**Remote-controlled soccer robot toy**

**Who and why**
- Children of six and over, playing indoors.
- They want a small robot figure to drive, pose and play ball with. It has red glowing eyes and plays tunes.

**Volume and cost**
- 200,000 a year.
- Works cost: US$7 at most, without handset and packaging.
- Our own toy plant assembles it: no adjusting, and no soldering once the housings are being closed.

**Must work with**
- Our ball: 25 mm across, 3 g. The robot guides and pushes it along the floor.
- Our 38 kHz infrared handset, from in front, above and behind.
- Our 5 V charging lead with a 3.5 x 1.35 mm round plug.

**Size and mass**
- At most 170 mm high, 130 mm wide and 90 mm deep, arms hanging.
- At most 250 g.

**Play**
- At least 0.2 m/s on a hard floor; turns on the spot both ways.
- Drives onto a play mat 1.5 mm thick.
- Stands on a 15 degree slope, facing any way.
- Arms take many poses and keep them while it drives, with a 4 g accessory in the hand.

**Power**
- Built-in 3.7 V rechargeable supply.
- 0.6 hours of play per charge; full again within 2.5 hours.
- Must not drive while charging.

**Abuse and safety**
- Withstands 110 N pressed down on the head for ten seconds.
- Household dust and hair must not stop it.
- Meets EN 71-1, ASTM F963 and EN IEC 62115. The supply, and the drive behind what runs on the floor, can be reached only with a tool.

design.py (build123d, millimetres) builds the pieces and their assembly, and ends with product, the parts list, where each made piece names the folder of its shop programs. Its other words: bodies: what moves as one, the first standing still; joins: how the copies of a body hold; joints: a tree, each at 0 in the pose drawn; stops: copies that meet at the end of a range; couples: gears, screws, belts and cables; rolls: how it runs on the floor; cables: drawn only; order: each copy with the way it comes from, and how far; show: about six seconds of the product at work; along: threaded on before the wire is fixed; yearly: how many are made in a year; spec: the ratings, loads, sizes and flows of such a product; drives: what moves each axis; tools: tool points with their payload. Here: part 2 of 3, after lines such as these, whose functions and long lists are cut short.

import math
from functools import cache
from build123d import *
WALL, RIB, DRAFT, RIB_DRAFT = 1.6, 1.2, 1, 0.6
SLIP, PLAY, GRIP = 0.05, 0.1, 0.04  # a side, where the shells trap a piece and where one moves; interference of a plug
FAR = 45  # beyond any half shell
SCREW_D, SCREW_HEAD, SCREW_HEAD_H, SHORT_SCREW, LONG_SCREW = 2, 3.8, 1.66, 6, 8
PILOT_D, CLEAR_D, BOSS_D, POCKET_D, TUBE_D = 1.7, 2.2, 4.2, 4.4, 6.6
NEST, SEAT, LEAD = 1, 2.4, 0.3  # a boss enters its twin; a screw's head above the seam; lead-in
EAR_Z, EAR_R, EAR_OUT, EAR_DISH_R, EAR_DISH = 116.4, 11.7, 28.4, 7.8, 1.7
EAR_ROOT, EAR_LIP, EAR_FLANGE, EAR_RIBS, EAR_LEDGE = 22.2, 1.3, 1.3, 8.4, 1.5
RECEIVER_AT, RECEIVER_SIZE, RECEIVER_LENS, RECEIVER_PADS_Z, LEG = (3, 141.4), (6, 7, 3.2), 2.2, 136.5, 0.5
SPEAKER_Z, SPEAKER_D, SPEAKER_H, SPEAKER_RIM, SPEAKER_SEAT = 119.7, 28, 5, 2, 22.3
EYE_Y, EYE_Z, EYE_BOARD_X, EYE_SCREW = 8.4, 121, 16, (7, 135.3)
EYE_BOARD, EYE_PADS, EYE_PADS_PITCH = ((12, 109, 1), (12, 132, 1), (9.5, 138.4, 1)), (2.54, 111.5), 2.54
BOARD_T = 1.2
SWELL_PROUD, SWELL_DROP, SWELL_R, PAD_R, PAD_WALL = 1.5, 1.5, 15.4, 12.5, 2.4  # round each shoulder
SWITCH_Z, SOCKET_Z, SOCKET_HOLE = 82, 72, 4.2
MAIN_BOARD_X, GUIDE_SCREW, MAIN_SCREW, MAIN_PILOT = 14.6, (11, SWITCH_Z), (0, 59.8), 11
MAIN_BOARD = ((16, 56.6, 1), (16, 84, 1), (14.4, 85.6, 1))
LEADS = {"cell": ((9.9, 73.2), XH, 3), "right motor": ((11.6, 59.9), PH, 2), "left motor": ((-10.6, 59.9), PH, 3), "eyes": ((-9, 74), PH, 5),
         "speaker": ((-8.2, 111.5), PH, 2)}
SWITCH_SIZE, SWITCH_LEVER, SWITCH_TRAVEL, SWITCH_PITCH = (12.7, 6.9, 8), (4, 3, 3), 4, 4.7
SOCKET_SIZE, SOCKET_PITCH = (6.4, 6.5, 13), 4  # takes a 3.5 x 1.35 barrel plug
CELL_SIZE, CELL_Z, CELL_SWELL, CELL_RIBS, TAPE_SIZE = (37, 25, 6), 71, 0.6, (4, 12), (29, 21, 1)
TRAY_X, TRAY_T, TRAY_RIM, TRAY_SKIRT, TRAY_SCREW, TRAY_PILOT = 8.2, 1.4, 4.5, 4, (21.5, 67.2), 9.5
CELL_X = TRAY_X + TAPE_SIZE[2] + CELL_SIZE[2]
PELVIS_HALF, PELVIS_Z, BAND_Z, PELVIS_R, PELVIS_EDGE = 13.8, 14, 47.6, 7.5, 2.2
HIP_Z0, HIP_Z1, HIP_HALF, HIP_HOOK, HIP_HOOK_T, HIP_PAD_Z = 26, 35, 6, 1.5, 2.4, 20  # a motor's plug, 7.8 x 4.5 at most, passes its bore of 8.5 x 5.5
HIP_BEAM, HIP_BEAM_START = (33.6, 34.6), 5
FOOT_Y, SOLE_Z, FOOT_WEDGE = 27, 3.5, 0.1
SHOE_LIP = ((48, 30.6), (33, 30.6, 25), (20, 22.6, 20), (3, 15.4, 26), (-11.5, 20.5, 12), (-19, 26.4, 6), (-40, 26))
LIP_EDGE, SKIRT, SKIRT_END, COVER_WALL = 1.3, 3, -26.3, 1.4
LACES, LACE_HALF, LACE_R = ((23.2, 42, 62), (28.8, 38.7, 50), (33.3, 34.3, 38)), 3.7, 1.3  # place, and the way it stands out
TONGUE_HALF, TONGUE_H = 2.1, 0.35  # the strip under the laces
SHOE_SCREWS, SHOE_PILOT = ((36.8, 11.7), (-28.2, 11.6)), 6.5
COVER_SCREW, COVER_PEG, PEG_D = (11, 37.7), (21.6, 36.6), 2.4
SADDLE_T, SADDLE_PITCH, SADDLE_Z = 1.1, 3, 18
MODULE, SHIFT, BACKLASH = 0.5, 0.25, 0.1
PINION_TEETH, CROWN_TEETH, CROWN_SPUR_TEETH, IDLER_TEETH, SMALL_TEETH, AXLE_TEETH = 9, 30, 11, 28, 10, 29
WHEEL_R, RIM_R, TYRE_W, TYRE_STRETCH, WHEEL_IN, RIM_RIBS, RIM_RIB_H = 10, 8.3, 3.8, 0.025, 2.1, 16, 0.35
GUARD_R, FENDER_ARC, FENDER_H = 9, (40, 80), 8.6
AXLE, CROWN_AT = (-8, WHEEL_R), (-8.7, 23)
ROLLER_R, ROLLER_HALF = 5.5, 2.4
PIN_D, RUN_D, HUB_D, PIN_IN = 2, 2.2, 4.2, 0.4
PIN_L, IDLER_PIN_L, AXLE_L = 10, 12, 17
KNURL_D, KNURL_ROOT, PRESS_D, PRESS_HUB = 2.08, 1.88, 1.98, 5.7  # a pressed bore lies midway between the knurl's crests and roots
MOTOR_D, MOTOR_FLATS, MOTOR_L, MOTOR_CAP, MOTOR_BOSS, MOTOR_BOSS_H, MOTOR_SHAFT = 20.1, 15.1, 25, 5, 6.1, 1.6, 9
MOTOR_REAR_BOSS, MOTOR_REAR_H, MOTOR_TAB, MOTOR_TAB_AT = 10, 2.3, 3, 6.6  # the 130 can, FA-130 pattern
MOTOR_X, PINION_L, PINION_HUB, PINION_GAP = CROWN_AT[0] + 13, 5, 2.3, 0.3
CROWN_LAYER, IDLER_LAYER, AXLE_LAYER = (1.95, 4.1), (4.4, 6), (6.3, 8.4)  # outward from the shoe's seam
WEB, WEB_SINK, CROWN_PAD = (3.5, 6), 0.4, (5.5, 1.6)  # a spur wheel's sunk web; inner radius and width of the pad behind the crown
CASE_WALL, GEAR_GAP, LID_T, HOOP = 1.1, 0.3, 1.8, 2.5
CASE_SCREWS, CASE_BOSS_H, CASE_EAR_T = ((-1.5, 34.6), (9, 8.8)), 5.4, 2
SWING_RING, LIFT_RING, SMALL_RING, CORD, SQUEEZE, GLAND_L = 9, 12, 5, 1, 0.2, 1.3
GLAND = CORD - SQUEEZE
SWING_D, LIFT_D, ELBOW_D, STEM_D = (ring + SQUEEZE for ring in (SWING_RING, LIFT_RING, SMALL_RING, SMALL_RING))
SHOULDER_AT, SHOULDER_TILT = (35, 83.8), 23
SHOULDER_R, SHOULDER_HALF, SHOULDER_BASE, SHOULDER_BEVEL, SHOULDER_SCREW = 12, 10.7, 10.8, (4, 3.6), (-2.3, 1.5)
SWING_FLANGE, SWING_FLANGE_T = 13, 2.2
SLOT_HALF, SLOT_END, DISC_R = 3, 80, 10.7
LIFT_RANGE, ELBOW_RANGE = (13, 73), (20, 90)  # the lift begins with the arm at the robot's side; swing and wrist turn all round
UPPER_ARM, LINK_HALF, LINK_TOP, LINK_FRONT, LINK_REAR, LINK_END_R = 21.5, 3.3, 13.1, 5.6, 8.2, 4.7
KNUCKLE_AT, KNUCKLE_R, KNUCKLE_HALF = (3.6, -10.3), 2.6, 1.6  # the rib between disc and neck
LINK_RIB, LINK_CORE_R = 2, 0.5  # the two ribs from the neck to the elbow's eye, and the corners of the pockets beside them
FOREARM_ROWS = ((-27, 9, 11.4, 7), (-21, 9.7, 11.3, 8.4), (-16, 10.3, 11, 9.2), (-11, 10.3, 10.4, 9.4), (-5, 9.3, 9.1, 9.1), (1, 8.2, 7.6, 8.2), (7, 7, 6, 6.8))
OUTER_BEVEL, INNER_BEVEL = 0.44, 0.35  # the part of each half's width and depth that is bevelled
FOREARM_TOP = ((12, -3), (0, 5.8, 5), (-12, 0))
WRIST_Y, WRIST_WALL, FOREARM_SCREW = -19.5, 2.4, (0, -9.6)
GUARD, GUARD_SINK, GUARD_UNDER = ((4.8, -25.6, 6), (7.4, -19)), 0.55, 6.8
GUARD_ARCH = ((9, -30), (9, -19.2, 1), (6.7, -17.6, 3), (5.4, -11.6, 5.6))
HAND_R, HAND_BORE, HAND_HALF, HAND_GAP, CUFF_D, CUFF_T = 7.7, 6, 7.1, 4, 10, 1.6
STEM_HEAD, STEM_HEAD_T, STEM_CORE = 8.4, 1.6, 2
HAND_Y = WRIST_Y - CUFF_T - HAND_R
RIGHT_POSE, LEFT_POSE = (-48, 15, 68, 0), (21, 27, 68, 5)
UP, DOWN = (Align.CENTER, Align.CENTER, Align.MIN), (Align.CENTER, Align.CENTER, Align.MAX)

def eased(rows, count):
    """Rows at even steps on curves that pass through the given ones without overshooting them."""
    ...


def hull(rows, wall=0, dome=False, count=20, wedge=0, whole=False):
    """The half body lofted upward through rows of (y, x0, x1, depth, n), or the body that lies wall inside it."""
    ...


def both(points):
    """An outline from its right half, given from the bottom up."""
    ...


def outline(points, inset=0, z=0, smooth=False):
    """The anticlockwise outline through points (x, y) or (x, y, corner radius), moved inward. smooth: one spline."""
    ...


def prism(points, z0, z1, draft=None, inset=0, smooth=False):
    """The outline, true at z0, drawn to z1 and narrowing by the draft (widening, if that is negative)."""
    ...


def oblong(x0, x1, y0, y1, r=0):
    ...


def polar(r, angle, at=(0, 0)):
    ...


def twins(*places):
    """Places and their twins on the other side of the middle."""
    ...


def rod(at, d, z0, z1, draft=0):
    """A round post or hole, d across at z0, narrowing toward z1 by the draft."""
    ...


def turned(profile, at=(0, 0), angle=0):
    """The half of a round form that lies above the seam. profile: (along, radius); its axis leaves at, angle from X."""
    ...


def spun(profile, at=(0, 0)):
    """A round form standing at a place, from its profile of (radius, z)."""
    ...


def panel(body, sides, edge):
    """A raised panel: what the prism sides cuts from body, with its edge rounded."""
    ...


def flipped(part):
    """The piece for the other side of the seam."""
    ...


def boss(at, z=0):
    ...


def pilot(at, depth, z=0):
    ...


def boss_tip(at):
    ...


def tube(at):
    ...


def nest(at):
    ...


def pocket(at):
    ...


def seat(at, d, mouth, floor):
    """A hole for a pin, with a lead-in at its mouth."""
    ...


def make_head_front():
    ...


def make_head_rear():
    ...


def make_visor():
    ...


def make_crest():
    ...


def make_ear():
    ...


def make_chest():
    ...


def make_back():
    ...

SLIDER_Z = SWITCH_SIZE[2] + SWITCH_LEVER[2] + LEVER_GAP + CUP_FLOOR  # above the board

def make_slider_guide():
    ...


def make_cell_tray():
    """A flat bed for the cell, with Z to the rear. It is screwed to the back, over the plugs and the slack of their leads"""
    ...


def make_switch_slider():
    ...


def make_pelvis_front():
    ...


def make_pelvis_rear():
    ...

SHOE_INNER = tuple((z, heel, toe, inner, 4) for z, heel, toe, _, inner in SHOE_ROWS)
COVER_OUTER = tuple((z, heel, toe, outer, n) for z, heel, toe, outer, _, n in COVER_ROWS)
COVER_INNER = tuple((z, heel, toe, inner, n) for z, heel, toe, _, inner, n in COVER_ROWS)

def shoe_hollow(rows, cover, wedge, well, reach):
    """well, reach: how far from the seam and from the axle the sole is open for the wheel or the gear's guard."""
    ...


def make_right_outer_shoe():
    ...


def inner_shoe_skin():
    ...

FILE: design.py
@cache
def inner_shoe_hollow():
    with BuildPart() as hollow:
        add(shoe_hollow(SHOE_INNER, COVER_INNER, 0, WHEEL_IN + WHEEL_W + 0.5, WHEEL_R - 0.3))
        add([tube(at) for at in SHOE_SCREWS], mode=Mode.SUBTRACT)
        add([nest(at) for at in SHOE_SCREWS])
    return hollow.part


@cache
def make_left_inner_shoe():
    with BuildPart() as shoe:
        add(inner_shoe_skin())
        add(inner_shoe_hollow(), mode=Mode.SUBTRACT)
    return shoe.part


def make_left_outer_shoe():
    return flipped(make_right_outer_shoe())


def make_right_inner_shoe():
    return flipped(make_left_inner_shoe())


def cover_skin(rows, wedge):
    """The dome over a shoe, with half of the tongue and of each lace; its skirt ends inside the lip."""
    hem = [(x, z - SKIRT, *r) for x, z, *r in reversed(SHOE_LIP)]
    with BuildPart() as lace:
        with BuildSketch():
            SlotOverall(3.6 * LACE_R, 2.2 * LACE_R)
        extrude(amount=LACE_HALF, taper=2)
        fillet(lace.faces().sort_by(Axis.Z)[-1].edges(), 0.9 * LACE_R)
    with BuildPart() as skin:
        add(hull(rows, wedge=wedge))
        add(prism([(SKIRT_END, hem[0][1]), *hem[1:], (hem[-1][0], 60), (SKIRT_END, 60)], 0, 20), mode=Mode.INTERSECT)
        add(hull(rows, -TONGUE_H, True, wedge=wedge) & prism(oblong(LACES[0][0] - LACE_R / 2, 60, SHOE_LIP[0][1] + 0.2, 60), 0, TONGUE_HALF))
        with Locations(*[Pos(*at) * Rot(Z=slope) * Pos(-0.8 * LACE_R, 0) for *at, slope in LACES]):
            add(lace.part)
    return skin.part


def gussets(z):
    """Ribs by which the robot's weight passes from the dome to the drive: one to the screw's post, one down on the gear case"""
    (crown_x, crown_y), bay = gear_bays(CASE_WALL)[0]
    feet = (*COVER_SCREW, z), (crown_x, crown_y + (bay + 0.3) / 2 + SLIP, 0)
    return [prism(oblong(x - RIB / 2, x + RIB / 2, y, 50), start, 20, -RIB_DRAFT) for x, y, start in feet]


def saddles():
    """Two ribs from the screw's post down the wall, which sit on the strap round the motor"""
    x, y = COVER_SCREW
    r = CRADLE_R + CASE_WALL + SLIP
    with BuildPart() as strap:
        add(turned([(x - 5, r), (x + 5, r)], (0, CROWN_AT[1])))
        add(prism(oblong(x - 6, x + 6, 0, 50), 0, MOTOR_FLATS / 2 + CASE_WALL + 2 * SLIP), mode=Mode.INTERSECT)
    with BuildPart() as ribs:
        for at in (x - SADDLE_PITCH / 2, x + SADDLE_PITCH / 2):
            add(prism(oblong(at - SADDLE_T / 2, at + SADDLE_T / 2, SADDLE_Z, y), CASE_EAR_T + LEAD, 20, -RIB_DRAFT))
        add(strap.part, mode=Mode.SUBTRACT)
    return ribs.part


@cache
def outer_cover_skin():
    return cover_skin(COVER_OUTER, FOOT_WEDGE)


@cache
def outer_cover_hollow():
    with BuildPart() as hollow:
        add(hull(COVER_OUTER, COVER_WALL, True, wedge=FOOT_WEDGE))
        add([boss(COVER_SCREW), rod(COVER_SCREW, BOSS_D + 1, CASE_EAR_T + SLIP, 20, -RIB_DRAFT), *gussets(CASE_EAR_T + PLAY)], mode=Mode.SUBTRACT)
        add([rod(COVER_PEG, BOSS_D, CASE_EAR_T, 20, -RIB_DRAFT), rod(COVER_PEG, PEG_D, 0, CASE_EAR_T)], mode=Mode.SUBTRACT)
        add(saddles(), mode=Mode.SUBTRACT)
        add(pilot(COVER_SCREW, SHORT_SCREW - SEAT + 0.8))
    return hollow.part


def outer_cover_pins():
    r = PEG_D / 2
    return [boss_tip(COVER_SCREW), spun([(0, -2), (r - LEAD, -2), (r, LEAD - 2), (r, 0), (0, 0)], COVER_PEG)]


@cache
def make_right_outer_cover():
    with BuildPart() as cover:
        add(outer_cover_skin())
        add(outer_cover_hollow(), mode=Mode.SUBTRACT)
        add(outer_cover_pins())
    return cover.part


HIP_FACE = FOOT_Y - PELVIS_HALF - SLIP  # the pelvis's side, from the shoe's seam
HIP_CATCH = HIP_FACE + WALL + 0.2


@cache
def inner_cover_skin():
    with BuildPart() as skin:
        add(cover_skin(COVER_INNER, 0))
        # a hollow spigot on a stiffening pad; its two hooks lie behind the pelvis's wall
        add(prism(oblong(-HIP_HALF, HIP_HALF, HIP_Z0, HIP_Z1), HIP_FACE, HIP_CATCH + HIP_HOOK_T, RIB_DRAFT))
        add(prism(oblong(-HIP_HALF - 1.2, HIP_HALF + 1.2, HIP_PAD_Z, HIP_Z1, 1.1), HIP_FACE, 6, -RIB_DRAFT))
        add(prism(oblong(WALL - HIP_HALF, HIP_HALF - WALL, HIP_Z0 - HIP_HOOK, HIP_Z1 + HIP_HOOK), HIP_CATCH, HIP_CATCH + HIP_HOOK_T, RIB_DRAFT))
        add(pocket(COVER_SCREW), mode=Mode.SUBTRACT)
    return skin.part


@cache
def inner_cover_hollow():
    half, end, (low, high) = HIP_HALF - WALL, COVER_SCREW[0] - SADDLE_PITCH / 2, HIP_BEAM
    beam = [(CROWN_AT[0], low), (end, low), (end, high + 1.6), (end - 1.2, high + 1.6), (end - 2, high), (CROWN_AT[0], high)]
    with BuildPart() as hollow:
        add(hull(COVER_INNER, COVER_WALL, True))
        add(prism(oblong(-half, half, HIP_Z0 + WALL, HIP_Z1 - WALL), 5, HIP_CATCH + HIP_HOOK_T + 1, RIB_DRAFT))
        add(prism(oblong(0.3 - HIP_HALF, HIP_HALF - 0.3, HIP_PAD_Z + COVER_WALL, HIP_Z0 - 0.5), 5, HIP_FACE - COVER_WALL))
        for y0, y1 in ((HIP_Z0 - HIP_HOOK - 0.3, HIP_Z0 + 0.15), (HIP_Z1 - 0.15, HIP_Z1 + HIP_HOOK + 0.3)):
            add(prism(oblong(-half - 0.2, half + 0.2, y0, y1), HIP_CATCH, 4, -RIB_DRAFT))  # windows under the hooks
        add(prism(beam, HIP_BEAM_START, 20, -RIB_DRAFT), mode=Mode.SUBTRACT)  # it ties the spigot's root to the rear gusset and the screw's post
        add([tube(COVER_SCREW), *gussets(LEAD), rod(COVER_PEG, PEG_D + 2, 0, 20, -RIB_DRAFT)], mode=Mode.SUBTRACT)
        add(saddles(), mode=Mode.SUBTRACT)
        add([nest(COVER_SCREW), rod(COVER_PEG, PEG_D + 2 * SLIP, 0, 2.8)])
    return hollow.part


@cache
def make_left_inner_cover():
    with BuildPart() as cover:
        add(inner_cover_skin())
        add(inner_cover_hollow(), mode=Mode.SUBTRACT)
    return cover.part


def make_left_outer_cover():
    return flipped(make_right_outer_cover())


def make_right_inner_cover():
    return flipped(make_left_inner_cover())


# ---------------------------------------------------------------- drives

def meeting(a, ra, b, rb):
    """The rearward point that lies ra from a and rb from b."""
    d = math.dist(a, b)
    return polar(ra, math.degrees(math.atan2(b[1] - a[1], b[0] - a[0]) + math.acos((ra**2 + d**2 - rb**2) / (2 * ra * d))), a)


def bearing(a, b):
    return math.degrees(math.atan2(b[1] - a[1], b[0] - a[0]))


def tip_r(teeth):
    return MODULE * (teeth / 2 + (0.9 + SHIFT if teeth < 17 else 1 - SHIFT))


IDLER_AT = meeting(AXLE, MODULE * (AXLE_TEETH + SMALL_TEETH) / 2, CROWN_AT, MODULE * (IDLER_TEETH + CROWN_SPUR_TEETH) / 2)
CROWN_R, CROWN_FACE, CROWN_DISC = MODULE * CROWN_TEETH / 2, 1.3, 1.05
WHEEL_W = TYRE_W + 1
CASE_STEP = IDLER_LAYER[1] + GEAR_GAP + CASE_WALL
CASE_OUT = AXLE_LAYER[1] + GEAR_GAP + CASE_WALL
CRADLE_R, CRADLE_CUT, STRAP = MOTOR_D / 2 + SLIP, 5.2, 10


def spur(teeth):
    """An involute gear of 20 degrees, with a tooth on +X. Pinions are shifted out and wheels in."""
    shift, angle = SHIFT if teeth < 17 else -SHIFT, math.radians(20)
    pitch = MODULE * teeth / 2
    base, root, tip = pitch * math.cos(angle), pitch - MODULE * (1.2 - shift), tip_r(teeth)
    half = (MODULE * (math.pi / 2 + 2 * shift * math.tan(angle)) - BACKLASH / 2) / (2 * pitch) + math.tan(angle) - angle
    foot = max(base, root + 0.1)
    flank = [(r, math.degrees(half - math.tan(a := math.acos(base / r)) + a)) for r in (foot, (foot + tip) / 2, tip)]
    edges = []
    for k in range(teeth):
        mid, step = 360 * k / teeth, 360 / teeth
        up, down = [polar(r, mid - a) for r, a in flank], [polar(r, mid + a) for r, a in reversed(flank)]
        edges += [Edge.make_three_point_arc(*up), Edge.make_line(up[-1], down[0]), Edge.make_three_point_arc(*down)]
        floor = [down[-1], polar(root, mid + flank[0][1]), polar(root, mid + step - flank[0][1]), polar(foot, mid + step - flank[0][1])]
        edges += [Edge.make_line(p, q) for p, q in zip(floor, floor[1:])]
    return Face(Wire(edges))


def bore(d, z0, z1):
    """A hole with a lead-in at each end."""
    r = d / 2
    return spun([(0, z0), (r + 0.15, z0), (r, z0 + LEAD), (r, z1 - LEAD), (r + 0.15, z1), (0, z1)])


def sunk_web(face, floor):
    """A shallow ring in a wheel's face, which takes the mark of the gate."""
    inner, outer = WEB
    return spun([(inner, face), (inner + WEB_SINK, floor), (outer - WEB_SINK, floor), (outer, face)])


def make_pinion():
    with BuildPart() as pinion:
        Cylinder(PRESS_HUB / 2, PINION_HUB, align=UP)  # this collar alone is pressed on; under the teeth the bore is clear
        extrude(Pos(Z=PINION_HUB) * spur(PINION_TEETH), PINION_L - PINION_HUB)
        add([bore(PRESS_D, 0, PINION_L), rod((0, 0), PIN_D + SLIP, PINION_HUB, PINION_L)], mode=Mode.SUBTRACT)
    return pinion.part


def make_crown_gear():
    tips, back = CROWN_LAYER
    top, pitch, slope = IDLER_LAYER[1] + GEAR_GAP - 0.1, MODULE * PINION_TEETH / 2, math.tan(math.radians(20))
    widths = [(z, MODULE * (math.pi / 4 - SHIFT * slope) - BACKLASH + (z - pitch) * slope) for z in (tips, back - CROWN_DISC)]
    with BuildPart() as tooth:
        with BuildSketch(Plane.YZ.offset(CROWN_R - CROWN_FACE / 2)):
            Polygon(*both([(w, z) for z, w in widths]), align=None)
        extrude(amount=CROWN_FACE)
    with BuildPart() as crown:
        add(rod((0, 0), 2 * CROWN_R + CROWN_FACE + 0.1, back - CROWN_DISC, back))
        with PolarLocations(0, CROWN_TEETH):
            add(tooth.part)
        extrude(Pos(Z=back) * spur(CROWN_SPUR_TEETH), top - back)
        add(rod((0, 0), HUB_D, back - CROWN_DISC, tips - 0.3))
        add(bore(RUN_D, tips - 0.3, top), mode=Mode.SUBTRACT)
    return crown.part


def make_compound_gear():
    low, high = IDLER_LAYER
    top = AXLE_LAYER[1] + GEAR_GAP - 0.1
    with BuildPart() as gear:
        extrude(Pos(Z=low) * spur(IDLER_TEETH), high - low)
        extrude(Pos(Z=high) * spur(SMALL_TEETH), top - high)
        add([bore(RUN_D, low, top), sunk_web(low, low + WEB_SINK)], mode=Mode.SUBTRACT)
    return gear.part


def make_axle_gear():
    low, high = AXLE_LAYER
    top = high + GEAR_GAP - 0.1
    with BuildPart() as gear:
        extrude(Pos(Z=low) * spur(AXLE_TEETH), high - low)
        add(rod((0, 0), HUB_D, top, low - 3.5))
        add([bore(PRESS_D, low - 3.5, top), sunk_web(high, high - WEB_SINK)], mode=Mode.SUBTRACT)
    return gear.part


def make_wheel():
    hub, rim, web = PRESS_HUB / 2, RIM_R - RIB, (WHEEL_W + RIB) / 2
    with BuildPart() as wheel:
        with BuildSketch(Plane.XZ):
            Polygon((0, 0), (hub, 0), (hub + 0.1, web - RIB), (rim - 0.1, web - RIB), (rim, 0.3), (RIM_R - LEAD, 0.3), (RIM_R, 0.3 + LEAD),
                    (RIM_R, TYRE_W), (RIM_R + 0.8, TYRE_W), (RIM_R + 0.8, WHEEL_W), (rim, WHEEL_W), (rim - 0.1, web), (hub + 0.1, web),
                    (hub, WHEEL_W), (0, WHEEL_W), align=None)
        revolve(axis=Axis.Z)
        with PolarLocations(RIM_R + RIM_RIB_H - 0.5, RIM_RIBS):  # ribs that bite into the tyre
            add(spun([(0, 0.6), (0.5, 1.3), (0.5, TYRE_W), (0, TYRE_W)]))
        add(bore(PRESS_D, 0, WHEEL_W), mode=Mode.SUBTRACT)
    return wheel.part


def make_tyre():
    with BuildPart() as tyre:
        with BuildSketch(Plane.XZ) as section:
            Polygon(*oblong(RIM_R * (1 - TYRE_STRETCH), WHEEL_R, 0.2, TYRE_W), align=None)
            fillet(section.vertices().group_by(Axis.X)[-1], 0.6)
        revolve(axis=Axis.Z)
    return tyre.part


def make_roller():
    hub, rim, half = HUB_D / 2, ROLLER_R - RIB, ROLLER_HALF
    with BuildPart() as roller:
        with BuildSketch(Plane.XZ) as section:
            side = [(hub, half), (hub + 0.1, RIB / 2), (rim - 0.1, RIB / 2), (rim, half - 0.2), (ROLLER_R - 0.05, half - 0.2)]
            Polygon((0, -half), *((r, -z) for r, z in side), (ROLLER_R, 0), *reversed(side), (0, half), align=None)
            fillet(section.vertices().filter_by(lambda v: rim + 0.5 < v.X < ROLLER_R - 0.01), 0.6)
        revolve(axis=Axis.Z)
        add(bore(RUN_D, -half, half), mode=Mode.SUBTRACT)
    return roller.part


def gear_bays(wall):
    """Each gear's place and the diameter of its bay, with wall round it."""
    return [(at, 2 * (r + GEAR_GAP + wall)) for at, r in ((CROWN_AT, CROWN_R + CROWN_FACE / 2 + 0.1), (IDLER_AT, tip_r(IDLER_TEETH)), (AXLE, tip_r(AXLE_TEETH)))]


def cradle():
    """The wall round the motor: a strap over its flat, open behind that, and a hoop over its rear boss."""
    x0, x1, r = MOTOR_X - CASE_WALL - SLIP, MOTOR_X + MOTOR_L + CASE_WALL + SLIP, CRADLE_R + CASE_WALL
    hoop = turned([(x, MOTOR_REAR_BOSS / 2 + PLAY + HOOP) for x in (x1 - 3, x1 + 2)], (0, CROWN_AT[1]))
    with BuildPart() as wall:
        add(turned([(x0 - 1, r), (x1 - 0.1, r), (x1 + CASE_WALL, r - 1.2)], (0, CROWN_AT[1])))  # the end wall is doubled round its window
        add(prism(oblong(x0, x1 + CASE_WALL - 0.1, 0, 50), MOTOR_FLATS / 2 + SLIP + CASE_WALL, 0, -RIB_DRAFT), mode=Mode.INTERSECT)
        add(prism(oblong(MOTOR_X + STRAP, x1 + 3, 0, 50), CRADLE_CUT, 20, -DRAFT) - hoop, mode=Mode.SUBTRACT)
    return wall.part


def motor_bay():
    y, rear = CROWN_AT[1], MOTOR_X + MOTOR_L + SLIP
    with BuildPart() as bay:
        add(turned([(MOTOR_X - 1, CRADLE_R), (rear + 1, CRADLE_R)], (0, y)))
        add(prism(oblong(MOTOR_X - SLIP, rear, 0, 50), MOTOR_FLATS / 2 + SLIP, 0, -RIB_DRAFT), mode=Mode.INTERSECT)
        add(turned([(MOTOR_X - 3, MOTOR_BOSS / 2 + SLIP), (MOTOR_X + 1, MOTOR_BOSS / 2 + SLIP)], (0, y)))
        add(turned([(rear - 1, MOTOR_REAR_BOSS / 2 + PLAY), (rear + 3, MOTOR_REAR_BOSS / 2 + PLAY)], (0, y)))
        add(turned([(rear - 1, CRADLE_R - 2), (rear + 3, CRADLE_R - 2)], (0, y)) & prism(oblong(0, 50, 0, 50), 0, CRADLE_CUT - 2, 0))  # the terminals' window
    return bay.part


def hood(wall=0):
    """The lid's room for the pinion and the tip of its shaft."""
    tip, end = MOTOR_X - MOTOR_SHAFT - 0.4 - wall, MOTOR_X - MOTOR_BOSS_H - PINION_GAP - PINION_L - GEAR_GAP - wall
    thin, thick = PIN_D / 2 + GEAR_GAP + wall, PRESS_HUB / 2 + GEAR_GAP + wall
    return turned([(tip, thin), (end - SLIP, thin), (end, thick), (MOTOR_X - CASE_WALL - 0.1 + wall / 2, thick)], (0, CROWN_AT[1]))


def fender():
    """A curved wall that keeps the motor's leads off the wheel."""
    r, (start, end) = WHEEL_R + 0.5, FENDER_ARC
    ring = spun([(r, 0), (r + RIB + 0.1, 0), (r + RIB, FENDER_H), (r + 0.1, FENDER_H)], AXLE)
    return ring & prism([AXLE, polar(3 * r, start, AXLE), polar(3 * r, end, AXLE)], 0, FENDER_H + 1)


@cache
def gear_case_skin():
    (crown, crown_d), (idler, idler_d), (axle, _) = gear_bays(CASE_WALL)
    (toe_x, ear_y), (heel_x, _), y = *SHOE_SCREWS, CROWN_AT[1]
    ear = TUBE_D / 2
    with BuildPart() as skin:
        add([rod(at, d + 0.3, 0, CASE_STEP, RIB_DRAFT) for at, d in ((crown, crown_d), (idler, idler_d))])
        add(prism(oblong(crown[0], MOTOR_X - 0.5, y - 5, y + 5), 0, CASE_STEP))
        add(rod(idler, 2 * (tip_r(SMALL_TEETH) + GEAR_GAP + CASE_WALL) + 0.3, 0, CASE_OUT, RIB_DRAFT))
        # the guard is a closed drum round the last gear; it shows under the sole
        add(spun([(0, 0), (GUARD_R, 0), (GUARD_R - PLAY, CASE_OUT - 0.6), (GUARD_R - 0.6, CASE_OUT), (0, CASE_OUT)], axle))
        add(cradle())
        add([rod(at, BOSS_D + 0.4, 0, z, RIB_DRAFT) for at, z in ((crown, PIN_L - PIN_IN + CASE_WALL), (idler, IDLER_PIN_L - PIN_IN + CASE_WALL), (axle, CASE_OUT + 1.4))])
        add([rod(at, BOSS_D + 0.6, 0, CASE_BOSS_H, RIB_DRAFT) for at in CASE_SCREWS])
        for x0, x1, y0, y1 in ((heel_x - 0.8, idler[0] - 5, ear_y - ear, ear_y + ear), (MOTOR_X + MOTOR_L, toe_x + 0.8, ear_y - ear, ear_y + ear + 0.4),
                               (COVER_SCREW[0] - ear, COVER_SCREW[0] + ear, y + 8, COVER_SCREW[1] + ear),
                               (CASE_SCREWS[0][0] - 2, COVER_PEG[0] + 2.4, y + 8, COVER_PEG[1] + 2.4),
                               *((x - 2, x + 2, min(z, y), max(z, y)) for x, z in CASE_SCREWS)):
            add(prism(oblong(x0, x1, y0, y1, 1.8 if x1 - x0 > 4.5 else 0), 0, CASE_EAR_T))  # ears for the shoe's posts; a spine over the motor takes the cover's
    return skin.part

@cache
def gear_case_hollow():
    (crown, crown_d), (idler, idler_d), (axle, axle_d) = gear_bays(0)
    y, reach, (pad, wide) = CROWN_AT[1], tip_r(PINION_TEETH) + 0.5, CROWN_PAD
    with BuildPart() as hollow:
        add([rod(at, d + 0.2, 0, CASE_STEP - CASE_WALL, RIB_DRAFT) for at, d in ((crown, crown_d), (idler, idler_d))])
        add([rod(at, d + 0.2, 0, CASE_OUT - CASE_WALL, RIB_DRAFT) for at, d in ((axle, axle_d), (idler, 2 * (tip_r(SMALL_TEETH) + GEAR_GAP)))])
        add(prism(oblong(crown[0], MOTOR_X - CASE_WALL - 0.1, y - reach, y + reach), 0, reach + 0.5))
        add(prism(oblong(crown[0] + pad, MOTOR_X - 1, y - wide / 2, y + wide / 2), CROWN_LAYER[1] + PLAY, 20, -RIB_DRAFT), mode=Mode.SUBTRACT)  # it backs the crown at the mesh
        add(motor_bay())
        add([seat(crown, PIN_D + SLIP, CASE_STEP - CASE_WALL, PIN_L - PIN_IN + PLAY), seat(idler, PIN_D + SLIP, CASE_OUT - CASE_WALL, IDLER_PIN_L - PIN_IN + PLAY),
             seat(axle, RUN_D, CASE_OUT - CASE_WALL, CASE_OUT + 0.5)])
        add([pilot(at, CASE_BOSS_H + 1) for at in CASE_SCREWS])
        add([rod(at, BOSS_D + 3 * SLIP, 0, CASE_EAR_T + 1) for at in (*SHOE_SCREWS, COVER_SCREW)] + [rod(COVER_PEG, PEG_D + 2 * SLIP, 0, CASE_EAR_T + 1)])
    return hollow.part


def gear_case_pins():
    return [boss_tip(at) for at in CASE_SCREWS]


@cache
def make_right_gear_case():
    with BuildPart() as case:
        add(gear_case_skin())
        add(gear_case_hollow(), mode=Mode.SUBTRACT)
        add(gear_case_pins())
    return case.part


@cache
def gear_lid_skin():
    (high_x, high_y), (low_x, low_y), y = *CASE_SCREWS, CROWN_AT[1]
    with BuildPart() as skin:
        add([rod(at, d + 0.3, 0, LID_T, DRAFT) for at, d in gear_bays(CASE_WALL)[:2]] + [rod(AXLE, 2 * GUARD_R, 0, LID_T, DRAFT)])
        add(prism([(AXLE[0], low_y - 2.4), (low_x, low_y - 2.4), (low_x, y), (MOTOR_X, high_y - 3), (high_x, high_y), CROWN_AT], 0, LID_T))  # a web to both screws
        add([prism(oblong(x - 2, x + 2, min(z, y), max(z, y)), 0, LID_T) for x, z in CASE_SCREWS])
        add([rod(at, TUBE_D - 0.4, 0, SEAT, DRAFT) for at in CASE_SCREWS])
        add([cradle(), hood(1), fender()])
    return skin.part


@cache
def gear_lid_hollow():
    with BuildPart() as hollow:
        add([motor_bay(), hood()])
        add([rod(at, PIN_D + SLIP, 0, PIN_IN + 0.1) for at in (CROWN_AT, IDLER_AT)] + [rod(AXLE, RUN_D, 0, LID_T + 1)])
        add([nest(at) for at in CASE_SCREWS])
    return hollow.part


def gear_lid_pins():
    """Bosses that reach into the case, up to the gears' hubs."""
    with BuildPart() as bosses:
        for at, high, d in ((CROWN_AT, CROWN_LAYER[0] - 0.4, PIN_D + SLIP), (IDLER_AT, IDLER_LAYER[0] - 0.1, PIN_D + SLIP), (AXLE, AXLE_LAYER[0] - 3.6, RUN_D)):
            add(rod(at, HUB_D + 0.4, 0, -high, RIB_DRAFT))
            add(seat(at, d, -high, 0), mode=Mode.SUBTRACT)
        add(rod(CROWN_AT, 2 * math.dist(CROWN_AT, IDLER_AT) - 1.2, 0.3 - CROWN_LAYER[0], -IDLER_LAYER[0]), mode=Mode.SUBTRACT)  # clear of the crown
    return bosses.solids()


@cache
def make_left_gear_lid():
    with BuildPart() as lid:
        add(gear_lid_skin())
        add(gear_lid_hollow(), mode=Mode.SUBTRACT)
        add(gear_lid_pins())
    return lid.part


def make_left_gear_case():
    return flipped(make_right_gear_case())


def make_right_gear_lid():
    return flipped(make_left_gear_lid())


# ---------------------------------------------------------------- arms

# A shoulder's X is its swing axis, outward; the lift hinge stands on its origin.
LIFT_ANGLES = [lift - 90 - SHOULDER_TILT for lift in LIFT_RANGE]  # the upper arm's direction there, at each stop
DISC_SWEEP = SLOT_END + 2 - LIFT_ANGLES[0]  # the disc's rim fills the slot above the arm at any lift
LINK_T = SLOT_HALF - PLAY
PEG_NECK = -SHOULDER_BASE - PAD_WALL - PLAY
PEG_END = PEG_NECK - SWING_FLANGE_T


def shoulder_body(wall=0):
    r, half = SHOULDER_R - wall, SHOULDER_HALF - wall
    with BuildPart() as body:
        with BuildSketch():
            with Locations((-SHOULDER_R, 0)):
                SlotCenterToCenter(2 * SHOULDER_R, 2 * r)
        extrude(amount=half, taper=DRAFT)
        chamfer(body.faces().sort_by(Axis.Z)[-1].edges(), *(size - 0.55 * wall for size in SHOULDER_BEVEL))
        fillet(body.edges().filter_by(lambda e: min(v.Z for v in e.vertices()) > 1 and abs((e @ 0).Z - (e @ 1).Z) < 0.01), 3.2 - wall)
        base = wall - SHOULDER_BASE
        add(turned([(base, 1), (base + 0.35, r - 1), (base + 5, r + 2.2), (SHOULDER_R + 2, r + 6)]), mode=Mode.INTERSECT)
    return body.part


def shoulder_skin():
    peg, flange, collar = SWING_D / 2, SWING_FLANGE / 2, -SHOULDER_BASE - PLAY
    with BuildPart() as skin:
        add(shoulder_body())
        add(turned([(PEG_END - 0.1, 1), (PEG_END + 0.05, flange), (PEG_NECK - 0.08, flange), (PEG_NECK, peg), (collar, peg),
                    (collar + 0.08, flange + 0.5), (1 - SHOULDER_BASE, flange + 0.5)]))  # the flanged peg, trapped between chest and back
    return skin.part


def shoulder_hollow():
    low, stop, r = LIFT_ANGLES[0], LIFT_ANGLES[1] + DISC_SWEEP, SHOULDER_R + 5
    edge = polar(LINK_HALF + SLIP, low - 90)
    slot = [edge, polar(r, low, edge), *(polar(r, a) for a in range(-60, SLOT_END, 30)), polar(r, SLOT_END), (0, 0)]
    with BuildPart() as hollow:
        add(shoulder_body(WALL))
        add(rod((0, 0), 2 * DISC_R + 0.4, 0, SLOT_HALF) & prism(oblong(WALL - SHOULDER_BASE + 0.1, 20, -5, 20), 0, SLOT_HALF, 0))
        add(prism(slot, 0, SLOT_HALF, 0))
        add(turned([(-SHOULDER_BASE - 7, SWING_D / 2 - WALL), (3 - SHOULDER_BASE, SWING_D / 2 - WALL)]))
        add(prism([polar(8.2, stop + 0.3), polar(14, stop + 0.3), polar(14, stop + 11), polar(8.2, stop + 15)], 0, FAR, -RIB_DRAFT), mode=Mode.SUBTRACT)  # the upper stop
        post, inside = LIFT_D / 2, LIFT_D / 2 - RIB  # the hollow post that the disc turns on
        add(spun([(inside, 0), (post - 0.15, 0), (post - 0.03, LEAD), (post + 0.01, SLOT_HALF), (post + 0.45, SLOT_HALF), (post + 0.68, 15),
                  (inside - 0.25, 15)]), mode=Mode.SUBTRACT)
    return hollow.part


@cache
def shoulder_front_skin():
    return shoulder_skin()


@cache
def shoulder_front_hollow():
    with BuildPart() as hollow:
        add(shoulder_hollow())
        add(boss(SHOULDER_SCREW), mode=Mode.SUBTRACT)
        add(pilot(SHOULDER_SCREW, SHOULDER_HALF - 1.4))
    return hollow.part


def shoulder_front_pins():
    return [boss_tip(SHOULDER_SCREW)]


@cache
def make_left_shoulder_front():
    with BuildPart() as shoulder:
        add(shoulder_front_skin())
        add(shoulder_front_hollow(), mode=Mode.SUBTRACT)
        add(shoulder_front_pins())
    return shoulder.part


@cache
def shoulder_rear_skin():
    with BuildPart() as skin:
        add(shoulder_skin())
        add(pocket(SHOULDER_SCREW), mode=Mode.SUBTRACT)
    return skin.part


@cache
def shoulder_rear_hollow():
    with BuildPart() as hollow:
        add(shoulder_hollow())
        add(tube(SHOULDER_SCREW), mode=Mode.SUBTRACT)
        add(nest(SHOULDER_SCREW))
    return hollow.part


@cache
def make_right_shoulder_rear():
    with BuildPart() as shoulder:
        add(shoulder_rear_skin())
        add(shoulder_rear_hollow(), mode=Mode.SUBTRACT)
    return shoulder.part


def make_right_shoulder_front():
    return flipped(make_left_shoulder_front())


def make_left_shoulder_rear():
    return flipped(make_right_shoulder_rear())


# An upper arm hangs along -Y from the lift hinge, with X outward and Z forward. Its plate, from the elbow: (forward, up)
PLATE_TOP = UPPER_ARM - LINK_TOP
PLATE_FRONT = (LINK_END_R, 0.2), (LINK_FRONT, PLATE_TOP - 1)
PLATE_REAR = polar(LINK_END_R, 205), (-LINK_REAR, PLATE_TOP - 2.6)
ELBOW_SIDE = Plane((0, -UPPER_ARM, 0), x_dir=(0, 0, 1), z_dir=(-1, 0, 0))  # X forward, Y up, Z inward


@cache
def upper_arm_body():
    bore, gland = LIFT_D / 2 + PLAY, LIFT_D / 2 + GLAND
    hub = gland + 1
    with BuildPart() as plate:
        with BuildSketch(ELBOW_SIDE):
            with BuildLine():
                Polyline(*PLATE_FRONT, (LINK_T, PLATE_TOP + 0.3), (LINK_T, UPPER_ARM - DISC_R + 1), (-LINK_T, UPPER_ARM - DISC_R + 1),
                         (-LINK_T, PLATE_TOP + 0.3), (0.8 - LINK_REAR, PLATE_TOP), *reversed(PLATE_REAR))
                ThreePointArc(PLATE_REAR[0], (0, -LINK_END_R), PLATE_FRONT[0])
            make_face()
        extrude(amount=LINK_HALF + 1, both=True)
        half = prism(oblong(-LINK_HALF, LINK_HALF, -40, 0), 0, 12)
        add(half + half.mirror(Plane.XY), mode=Mode.INTERSECT)
    with BuildPart() as knuckle:
        with Locations(KNUCKLE_AT):
            Cylinder(KNUCKLE_R, 2 * KNUCKLE_HALF)
        fillet(knuckle.edges().filter_by(GeomType.CIRCLE), 0.6)
    with BuildPart() as arm:
        with BuildSketch():
            with BuildLine():
                rim_line = CenterArc((0, 0), DISC_R, -90, DISC_SWEEP)
                Polyline(rim_line @ 1, (0, 0), (-LINK_HALF, 0), (-LINK_HALF, -DISC_R), rim_line @ 0)
            make_face()
            Circle(hub)
            Circle(bore, mode=Mode.SUBTRACT)
        extrude(amount=LINK_T, both=True)
        chamfer(arm.edges().filter_by(GeomType.CIRCLE).filter_by(lambda e: abs(e.radius - bore) < 0.01), LEAD)
        add(knuckle.part)
        add(rod((0, 0), 2 * gland, LINK_T - GLAND_L, LINK_T), mode=Mode.SUBTRACT)  # the ring's seat
        for side in (1, -1):  # cored from both faces
            with BuildSketch(Plane.XY.offset(side * LINK_T)) as core:
                SlotArc(Edge.make_circle((hub + DISC_R - RIB) / 2, start_angle=-65, end_angle=DISC_SWEEP - 106), DISC_R - RIB - hub)
            extrude(amount=side * (WALL / 2 - LINK_T), mode=Mode.SUBTRACT)
        add(plate.part)
    return arm.part


@cache
def upper_arm_core():
    """What a side core leaves in the plate's inner face: the elbow's eye with the ring's seat, and three pockets above it.
    Between the pockets, the neck's two sides run on to the eye as ribs"""
    eye, gland, neck, slit = ELBOW_D / 2 + PLAY, ELBOW_D / 2 + GLAND, UPPER_ARM - DISC_R + 1.5, RIB / 2
    hub, rib, r = gland + RIB, slit + LINK_RIB, LINK_CORE_R
    pockets = (oblong(-slit, slit, hub, neck, r), oblong(rib, rib + RIB, hub - 0.8, PLATE_TOP - 2, r),
               [(-4.3, 3, r), (-rib, hub - 0.6, r), (-rib, PLATE_TOP - 1.6, r), (2.4 - LINK_REAR, PLATE_TOP - 1.8, r)])
    with BuildPart() as core:
        add([prism(corners, WALL - LINK_HALF, FAR, -DRAFT) for corners in pockets])
        add(spun([(0, -LINK_HALF - 0.5), (eye, -LINK_HALF - 0.5), (eye, LINK_HALF - GLAND_L), (gland, LINK_HALF - GLAND_L), (gland, LINK_HALF - LEAD),
                  (gland + 0.1, LINK_HALF), (gland + 0.6, FAR), (0, FAR)]))
    return ELBOW_SIDE.location * core.part


@cache
def make_left_upper_arm():
    with BuildPart() as arm:
        add(upper_arm_body())
        add(upper_arm_core(), mode=Mode.SUBTRACT)
    return arm.part


def make_right_upper_arm():
    return flipped(make_left_upper_arm())


# A forearm hangs along -Y from the elbow, with X forward.


@cache
def gauntlet(outer, wall=0):
    """Half a forearm: a flat face between two bevels, lofted along the arm; or the body that lies wall inside it."""
    bevel, sections = OUTER_BEVEL if outer else INNER_BEVEL, []
    for y, half, *depths in eased(FOREARM_ROWS, 8):
        depth, lean = depths[not outer], math.tan(math.radians(2 * DRAFT))
        side = [(half + 3 * lean, -3), (half - lean * depth * (1 - bevel), depth * (1 - bevel), 2.6), (half * (1 - bevel), depth, 2.6)]
        sections.append(Pos(Y=y) * Rot(X=90) * outline(both(side), wall))
    return (Solid.make_loft(sections) & prism(oblong(-20, 20, -40, 20), 0, 20, 0)).solid()


def forearm_sides(inset=0):
    return prism([(FOREARM_TOP[-1][0], WRIST_Y), (FOREARM_TOP[0][0], WRIST_Y), *FOREARM_TOP], 0, 14, DRAFT, inset)


def plate_edge(edge, bend, play):
    """The line of one of the plate's edges in the forearm, with the elbow bent so far."""
    (x0, y0), (x1, y1) = edge
    turned_ends = [polar(math.hypot(x, y), math.degrees(math.atan2(y, x)) - bend) for x, y in ((x0 + play, y0), (x1 + play, y1))]
    return turned_ends[0], polar(20, bearing(*turned_ends), turned_ends[0])


def forearm_hollow(outer):
    front, rear = plate_edge(PLATE_FRONT, ELBOW_RANGE[1], SLIP), plate_edge(PLATE_REAR, ELBOW_RANGE[0], -SLIP)
    post, slot, stem, gland = ELBOW_D / 2, LINK_HALF + PLAY, STEM_D / 2 + PLAY, STEM_D / 2 + GLAND
    with BuildPart() as hollow:
        add(gauntlet(outer, WALL))
        add(forearm_sides(WALL), mode=Mode.INTERSECT)
        add(prism(oblong(-20, 20, WRIST_Y + WRIST_WALL, 20), 0, 14, RIB_DRAFT), mode=Mode.INTERSECT)
        under = [polar(along, bearing(*front), front[0]) for along in (3, 15)]
        add(prism([*((x, y - RIB) for x, y in under), *((x, y + 0.1) for x, y in reversed(under))], 0, FAR, -RIB_DRAFT), mode=Mode.SUBTRACT)
        add(prism([rear[1], rear[0], front[0], front[1], (25, 25)], 0, slot, RIB_DRAFT))  # the slot's ends are the elbow's stops
        add(turned([(WRIST_Y - 1, gland), (WRIST_Y + GLAND_L - SLIP, gland), (WRIST_Y + GLAND_L, stem), (WRIST_Y + WRIST_WALL + 1, stem)], angle=90))
        add(spun([(post - 1, 0), (post - 0.15, 0), (post, LEAD), (post, slot), (post + 1.2, slot), (post + 1.35, 14), (post - 1.15, 14)]), mode=Mode.SUBTRACT)
    return hollow.part


@cache
def outer_forearm_skin():
    with BuildPart() as skin:
        add(forearm_sides())
        add(prism(both([*GUARD, (GUARD[-1][0], WRIST_Y + 3)]), GUARD_UNDER, 14))  # the guard over the wrist
        add(gauntlet(True), mode=Mode.INTERSECT)
        add(prism(both(GUARD_ARCH), 4, 14, -3) - gauntlet(True, GUARD_SINK), mode=Mode.SUBTRACT)
    return skin.part


@cache
def outer_forearm_hollow():
    sweep = [(y, math.hypot(HAND_HALF - 0.25, math.sqrt(max(HAND_R**2 - (y - HAND_Y) ** 2, 0))) + 0.25) for y in (HAND_Y, HAND_Y + 2.5, HAND_Y + 4.5, HAND_Y + 6.3, HAND_Y + HAND_R)]
    with BuildPart() as hollow:
        add(forearm_hollow(True))
        add(turned(sweep, angle=90))  # room for the hand to turn under the guard
        add(boss(FOREARM_SCREW), mode=Mode.SUBTRACT)
        add(pilot(FOREARM_SCREW, LONG_SCREW + 1))
    return hollow.part


def outer_forearm_pins():
    return [boss_tip(FOREARM_SCREW)]


@cache
def make_right_outer_forearm():
    with BuildPart() as forearm:
        add(outer_forearm_skin())
        add(outer_forearm_hollow(), mode=Mode.SUBTRACT)
        add(outer_forearm_pins())
    return forearm.part


@cache
def inner_forearm_skin():
    with BuildPart() as skin:
        add(panel(gauntlet(False), forearm_sides(), 0.7))
        add(pocket(FOREARM_SCREW), mode=Mode.SUBTRACT)
    return skin.part


@cache
def inner_forearm_hollow():
    with BuildPart() as hollow:
        add(forearm_hollow(False))
        add(tube(FOREARM_SCREW), mode=Mode.SUBTRACT)
        add(nest(FOREARM_SCREW))
    return hollow.part


@cache
def make_left_inner_forearm():
    with BuildPart() as forearm:
        add(inner_forearm_skin())
        add(inner_forearm_hollow(), mode=Mode.SUBTRACT)
    return forearm.part


def make_left_outer_forearm():
    return flipped(make_right_outer_forearm())


def make_right_inner_forearm():
    return flipped(make_left_inner_forearm())


CUFF_Y = HAND_R + CUFF_T - PLAY
STEM_NECK = CUFF_Y + WRIST_WALL + 0.25


def hand_core():
    """The hole that a side core leaves in the stem."""
    return Rot(X=-90) * rod((0, 0), STEM_CORE, CUFF_Y - 0.5, FAR, -DRAFT)


def make_hand():
    """An open ring about Z, on a stem along +Y."""
    lean, stem, end = HAND_HALF * math.tan(math.radians(DRAFT)), STEM_D / 2, STEM_NECK + STEM_HEAD_T
    with BuildPart() as hand:
        with BuildSketch(Plane.XZ):
            Polygon((HAND_BORE - lean, 0), (HAND_BORE, HAND_HALF), (HAND_R - lean, HAND_HALF), (HAND_R, 0), align=None)
        revolve(axis=Axis.Z)
        add(prism(oblong(-HAND_GAP / 2, HAND_GAP / 2, -HAND_R - 1, 0), 0, HAND_HALF + 1, -DRAFT), mode=Mode.SUBTRACT)
        fillet(hand.edges().filter_by(lambda e: (e @ 0.5).Z > 0.1 and not (e.length > HAND_HALF - 1 and e.geom_type == GeomType.LINE and (e @ 0.5).X > HAND_GAP)), 0.55)
        add(turned([(HAND_BORE + 0.4, CUFF_D / 2 - 1.6), (HAND_R - 0.6, CUFF_D / 2), (CUFF_Y - 0.08, CUFF_D / 2), (CUFF_Y, stem), (STEM_NECK, stem),
                    (STEM_NECK + 0.08, STEM_HEAD / 2), (end - 0.2, STEM_HEAD / 2), (end, 0.8)], angle=90))  # the headed stem is trapped in the forearm
        mirror(about=Plane.XY)
        add(hand_core(), mode=Mode.SUBTRACT)
    return hand.part


# ---------------------------------------------------------------- boards and bought parts

MAIN_HOLES, EYE_HOLES = [*twins(GUIDE_SCREW), MAIN_SCREW], twins(EYE_SCREW)


def board(edge, holes):
    with BuildPart() as plate:
        extrude(Face(outline(both(edge))), BOARD_T)
        with Locations(*holes):
            Cylinder(CLEAR_D / 2, BOARD_T, align=UP, mode=Mode.SUBTRACT)
    return plate.part


def make_main_board():
    return board(MAIN_BOARD, MAIN_HOLES)


def make_eye_board():
    return board(EYE_BOARD, EYE_HOLES)


def make_screw(length):
    r, head = SCREW_D / 2, SCREW_HEAD / 2
    with BuildPart() as screw:
        with BuildSketch(Plane.XZ):
            Polygon((0, -length), (0.2, -length), (r, 1.6 - length), (r, 0), (head, 0), (head, 0.96), (head - 0.6, SCREW_HEAD_H), (0, SCREW_HEAD_H), align=None)
        revolve(axis=Axis.Z)
        with Locations((0, 0, SCREW_HEAD_H)), PolarLocations(0, 2, angular_range=180):
            Box(2.1, 0.5, 0.9, align=DOWN, mode=Mode.SUBTRACT)  # cross recess
    return screw.part


def make_pin(length):
    with BuildPart() as pin:
        Cylinder(PIN_D / 2, length, align=UP)
        chamfer(pin.edges().filter_by(GeomType.CIRCLE), 0.2)
    return pin.part


def flutes(z0, z1):
    """The valleys of a straight knurl. Its crests stand at KNURL_D and bite 0.05 into the hub, which flows into the valleys; they are drawn at the shaft's size"""
    return [Rot(Z=36 * k) * prism([(KNURL_ROOT / 2, 0), (KNURL_D / 2, -0.2), (KNURL_D / 2, 0.2)], z0, z1, 0) for k in range(10)]


def make_axle():
    gear = WHEEL_IN + WHEEL_W + AXLE_LAYER[1]
    with BuildPart() as axle:
        add(make_pin(AXLE_L))
        add(flutes(0.6, WHEEL_W - 0.6) + flutes(gear - 5, gear - 0.4), mode=Mode.SUBTRACT)
    return axle.part


def make_ring(inside):
    with BuildPart() as ring:
        Torus((inside + CORD) / 2, CORD / 2)
    return ring.part


def make_motor():
    with BuildPart() as motor:
        for less, top, length in ((0, 0, MOTOR_L - MOTOR_CAP), (1, MOTOR_CAP - MOTOR_L, MOTOR_CAP)):
            with BuildSketch(Plane.XY.offset(top)):
                Circle((MOTOR_D - less) / 2)
                Rectangle(MOTOR_D + 1, MOTOR_FLATS - less, mode=Mode.INTERSECT)
            extrude(amount=-length)
        fillet(motor.faces().sort_by(Axis.Z)[-1].edges(), 0.9)
        Cylinder(MOTOR_BOSS / 2, MOTOR_BOSS_H, align=UP)
        Cylinder(PIN_D / 2 + 0.02, 2 * MOTOR_BOSS_H + 2, mode=Mode.SUBTRACT)
        with Locations((0, 0, -MOTOR_L)):
            Cylinder(MOTOR_REAR_BOSS / 2, MOTOR_REAR_H, align=DOWN)
            with Locations(*twins((MOTOR_TAB_AT, 0))):
                Box(0.4, 2, MOTOR_TAB, align=DOWN)
    return motor.part


def make_motor_shaft():
    with BuildPart() as shaft:
        with Locations((0, 0, MOTOR_SHAFT)):
            Cylinder(PIN_D / 2, MOTOR_SHAFT + MOTOR_BOSS_H + 0.9, align=DOWN)
        chamfer(shaft.edges().group_by(Axis.Z)[-1], 0.2)
        add(flutes(MOTOR_BOSS_H + PINION_GAP + LEAD, MOTOR_BOSS_H + PINION_GAP + PINION_HUB), mode=Mode.SUBTRACT)
    return shaft.part


def make_speaker():
    r = SPEAKER_D / 2
    with BuildPart() as speaker:
        with BuildSketch(Plane.XZ):  # cone, gasket, basket and magnet
            Polygon((0, -0.8), (5, -1.8), (r - SPEAKER_RIM, -0.4), (r - SPEAKER_RIM, 0), (r, 0), (r, -1.1), (r - 2.3, -1.1), (r - 2.6, -3.1),
                    (6.75, -3.1), (6.75, -SPEAKER_H), (0, -SPEAKER_H), align=None)
        revolve(axis=Axis.Z)
        with Locations((0, -8.9, -3.1)):
            Box(5.1, 3.6, 0.7, align=DOWN)  # solder pads
    return speaker.part


def make_cell():
    with BuildPart() as cell:
        Box(*CELL_SIZE, align=DOWN)
        fillet(cell.edges().filter_by(Axis.X), 1.8)
    return cell.part


def make_foam_tape():
    with BuildPart() as tape:
        Box(*TAPE_SIZE, align=UP)
    return tape.part


def make_switch():
    wide, high, _ = SWITCH_LEVER
    with BuildPart() as switch:
        Box(*SWITCH_SIZE, align=UP)
        with Locations((0, 0, SWITCH_SIZE[2])):
            Box(wide + SWITCH_TRAVEL + 0.2, high + 0.2, 1, align=DOWN, mode=Mode.SUBTRACT)
    return switch.part


def make_switch_lever():
    wide, high, out = SWITCH_LEVER
    with BuildPart() as lever:
        with Locations((0, 0, SWITCH_SIZE[2] + out)):
            Box(wide, high, out + 0.95, align=DOWN)
    return lever.part


def make_charging_socket():
    deep, top = 8.5, SOCKET_SIZE[2]
    with BuildPart() as socket:
        Box(*SOCKET_SIZE, align=UP)
        with Locations((0, 0, top)):
            Cylinder(3.9 / 2, deep, align=DOWN, mode=Mode.SUBTRACT)
        with Locations((0, 0, top - deep)):
            Cylinder(1.3 / 2, deep - 1, align=UP)
    return socket.part


def make_lead_socket(lead):
    _, (pitch, ends, wide, high, _), ways = LEADS[lead]
    long = ends + (ways - 1) * pitch
    with BuildPart() as socket:
        Box(long, wide, high, align=UP)
        with Locations((0, 0, high)):
            Box(long - 1, wide - 1, high - 1.6, align=DOWN, mode=Mode.SUBTRACT)
        with Locations((0, wide / 2, high)):
            Box(1.1, 2, high - 1.6, align=DOWN, mode=Mode.SUBTRACT)  # keyway
    return socket.part


def make_lead_plug(lead):
    _, (pitch, ends, wide, high, mated), ways = LEADS[lead]
    long = ends + (ways - 1) * pitch
    with BuildPart() as plug:
        with Locations((0, 0, mated)):
            Box(long - 0.1, wide, mated - high, align=DOWN)
            Box(long - 1 + GRIP, wide - 1 + GRIP, mated - 1.7, align=DOWN)
        with Locations((0, wide / 2 - 0.5, high)):
            Box(1, 1, high - 2, align=DOWN)  # key
    return plug.part


def make_top_receiver():
    """It lies lens up, on three legs that are bent down to their pads in the eye board."""
    wide, long, high = RECEIVER_SIZE
    drop, reach, knee = RECEIVER_AT[1] - RECEIVER_PADS_Z, EYE_BOARD_X - BOARD_T - RECEIVER_AT[0], long / 2 + 3
    with BuildPart() as receiver:
        Box(long, wide, high, align=UP)
        with Locations((0, 0, high)):
            Sphere(RECEIVER_LENS)
        for way in (-1, 0, 1):
            with BuildSketch(Plane.XZ.offset(way * EYE_PADS_PITCH - LEG / 2)):
                Polygon((0, 1), (knee - LEG, 1), (knee - LEG, -drop - LEG / 2), (reach, -drop - LEG / 2), (reach, LEG / 2 - drop), (knee, LEG / 2 - drop),
                        (knee, 1 + LEG), (0, 1 + LEG), align=None)
            extrude(amount=LEG)
    return receiver.part


def make_eye_lamp():
    with BuildPart() as lamp:
        Cylinder(1.9, 1, align=UP)
        Cylinder(1.5, 5.2, align=UP)
        fillet(lamp.edges().sort_by(Axis.Z)[-1], 1.45)
    return lamp.part


# ---------------------------------------------------------------- places

FRONT = Plane((0, 0, 0), x_dir=(0, 1, 0), z_dir=(1, 0, 0)).location
REAR = Plane((0, 0, 0), x_dir=(0, -1, 0), z_dir=(-1, 0, 0)).location
SIDES = {"right": -1, "left": 1}


def foot(side):
    """A foot's seam, with Z to the robot's right."""
    return Plane((0, side * FOOT_Y, 0), x_dir=(1, 0, 0), z_dir=(0, -1, 0)).location


def on_foot(side, at, out=0, turn=0, inward=False):
    """A place on a foot, out from its seam, with Z outward or inward."""
    return foot(side) * Pos(*at, -side * out) * Rot(Z=turn) * Rot(X=180 * ((side > 0) != inward))


def meshed(a, teeth_a, turn_a, b, teeth_b):
    """How far the gear at b is turned, to mesh with the one at a."""
    line = bearing(a, b)
    return line + 180 - (180 - (line - turn_a) * teeth_a) / teeth_b


IDLER_TURN = meshed(AXLE, AXLE_TEETH, 0, IDLER_AT, SMALL_TEETH)
CROWN_TURN = meshed(IDLER_AT, IDLER_TEETH, IDLER_TURN, CROWN_AT, CROWN_SPUR_TEETH)


def motor_place(side):
    return foot(side) * Plane((MOTOR_X, CROWN_AT[1], 0), x_dir=(0, 1, 0), z_dir=(-1, 0, 0)).location


def pinion_place(side):
    return motor_place(side) * Pos(Z=MOTOR_BOSS_H + PINION_GAP) * Rot(Z=90 * side + (180 - side * CROWN_TURN * CROWN_TEETH) / PINION_TEETH)


def arm(side, pose=None):
    """Where shoulder, upper arm, forearm and hand stand."""
    swing, lift, bend, wrist = pose or (LEFT_POSE if side > 0 else RIGHT_POSE)
    y, z = polar(1, SHOULDER_TILT)
    shoulder = Plane((0, side * SHOULDER_AT[0], SHOULDER_AT[1]), x_dir=(0, side * y, z), z_dir=(side, 0, 0)).location * Rot(X=-side * swing)
    upper = shoulder * Rot(Z=lift - SHOULDER_TILT)
    fore = upper * Plane((0, -UPPER_ARM, 0), x_dir=(0, 0, side), z_dir=(-side, 0, 0)).location * Rot(Z=bend)
    return shoulder, upper, fore, fore * Pos(0, HAND_Y) * Rot(Y=90 + wrist)


def rings(side):
    """Where the rings of swing, lift, elbow and wrist lie."""
    shoulder, upper, fore, _ = arm(side)
    return (shoulder * Pos(X=-SHOULDER_BASE - SLIP - GLAND_L + CORD / 2) * Rot(Y=90), upper * Pos(Z=side * (LINK_T - GLAND_L + CORD / 2)),
            fore * Pos(Z=side * (LINK_HALF - GLAND_L + CORD / 2)), fore * Pos(Y=WRIST_Y + GLAND_L - SLIP - CORD / 2) * Rot(X=90))


def facing(frame, at, way):
    """A screw's seat in the half that lies toward way from the frame's seam."""
    return frame * Pos(*at, way * SEAT) * Rot(X=180 * (way < 0))


R_SHOULDER, R_UPPER, R_FORE, R_HAND = arm(-1)
L_SHOULDER, L_UPPER, L_FORE, L_HAND = arm(1)
EYE_BOARD_AT = FRONT * Pos(Z=EYE_BOARD_X - BOARD_T)
MAIN_BOARD_AT = REAR * Pos(Z=MAIN_BOARD_X - BOARD_T)
SWITCH_AT = REAR * Pos(0, SWITCH_Z, MAIN_BOARD_X)
LEAD_AT = {name: (EYE_BOARD_AT if name == "speaker" else MAIN_BOARD_AT) * Pos(*at) * Rot(Y=180) for name, (at, *_) in LEADS.items()}
TWO_WAY = "right motor", "speaker"
LEVER_AT = SWITCH_AT * Pos(X=SWITCH_TRAVEL / 2)  # off

if __name__ == "__main__":
    short, long, ear, hand, lamp = make_screw(SHORT_SCREW), make_screw(LONG_SCREW), make_ear(), make_hand(), make_eye_lamp()
    motor, shaft, pinion, crown, compound = make_motor(), make_motor_shaft(), make_pinion(), make_crown_gear(), make_compound_gear()
    axle_gear, wheel, tyre, roller = make_axle_gear(), make_wheel(), make_tyre(), make_roller()
    pin, idler_pin, axle = make_pin(PIN_L), make_pin(IDLER_PIN_L), make_axle()
    swing_ring, lift_ring, small_ring = make_ring(SWING_RING), make_ring(LIFT_RING), make_ring(SMALL_RING)
    socket, plug, sides = make_lead_socket(TWO_WAY[0]), make_lead_plug(TWO_WAY[0]), SIDES.values()
    assembly = Compound(children=[
        FRONT * make_chest(),  # Chest-1
        REAR * make_back(),  # Back-1
        FRONT * make_pelvis_front(),  # Pelvis front-1
        REAR * make_pelvis_rear(),  # Pelvis rear-1
        FRONT * make_head_front(),  # Head front-1
        REAR * make_head_rear(),  # Head rear-1
        FRONT * make_visor(),  # Visor-1
        Rot(Z=90) * make_crest(),  # Crest-1
        *[Pos(0, s * EAR_ROOT, EAR_Z) * Rot(X=-90 * s) * ear for s in sides],  # Ear
        EYE_BOARD_AT * make_eye_board(),  # Eye board-1
        *[FRONT * Pos(s * EYE_Y, EYE_Z, EYE_BOARD_X) * lamp for s in sides],  # Eye lamp
        Pos(RECEIVER_AT[0], 0, RECEIVER_AT[1]) * make_top_receiver(),  # Top receiver-1
        REAR * Pos(0, SPEAKER_Z, SPEAKER_SEAT) * make_speaker(),  # Speaker-1
        MAIN_BOARD_AT * make_main_board(),  # Main board-1
        SWITCH_AT * make_switch(),  # Switch-1
        LEVER_AT * make_switch_lever(),  # Switch lever-1
        LEVER_AT * Pos(Z=SLIDER_Z) * make_switch_slider(),  # Switch slider-1
        SWITCH_AT * make_slider_guide(),  # Slider guide-1
        REAR * Pos(0, SOCKET_Z, MAIN_BOARD_X) * make_charging_socket(),  # Charging socket-1
        *[LEAD_AT[name] * socket for name in TWO_WAY],  # Lead socket
        *[LEAD_AT[name] * plug for name in TWO_WAY],  # Lead plug
        LEAD_AT["left motor"] * make_lead_socket("left motor"),  # Left lead socket-1
        LEAD_AT["left motor"] * make_lead_plug("left motor"),  # Left lead plug-1
        LEAD_AT["eyes"] * make_lead_socket("eyes"),  # Eye socket-1
        LEAD_AT["eyes"] * make_lead_plug("eyes"),  # Eye plug-1
        LEAD_AT["cell"] * make_lead_socket("cell"),  # Cell socket-1
        LEAD_AT["cell"] * make_lead_plug("cell"),  # Cell plug-1
        REAR * Pos(Z=-TRAY_X) * make_cell_tray(),  # Cell tray-1
        FRONT * Pos(0, CELL_Z, TRAY_X) * make_foam_tape(),  # Foam tape-1
        FRONT * Pos(0, CELL_Z, CELL_X) * make_cell(),  # Cell-1
        foot(-1) * make_right_outer_shoe(),  # Right outer shoe-1
        foot(-1) * make_right_inner_shoe(),  # Right inner shoe-1

        foot(-1) * make_right_outer_cover(),  # Right outer cover-1
        foot(-1) * make_right_inner_cover(),  # Right inner cover-1
        foot(-1) * make_right_gear_case(),  # Right gear case-1
        foot(-1) * make_right_gear_lid(),  # Right gear lid-1
        foot(1) * make_left_outer_shoe(),  # Left outer shoe-1
        foot(1) * make_left_inner_shoe(),  # Left inner shoe-1
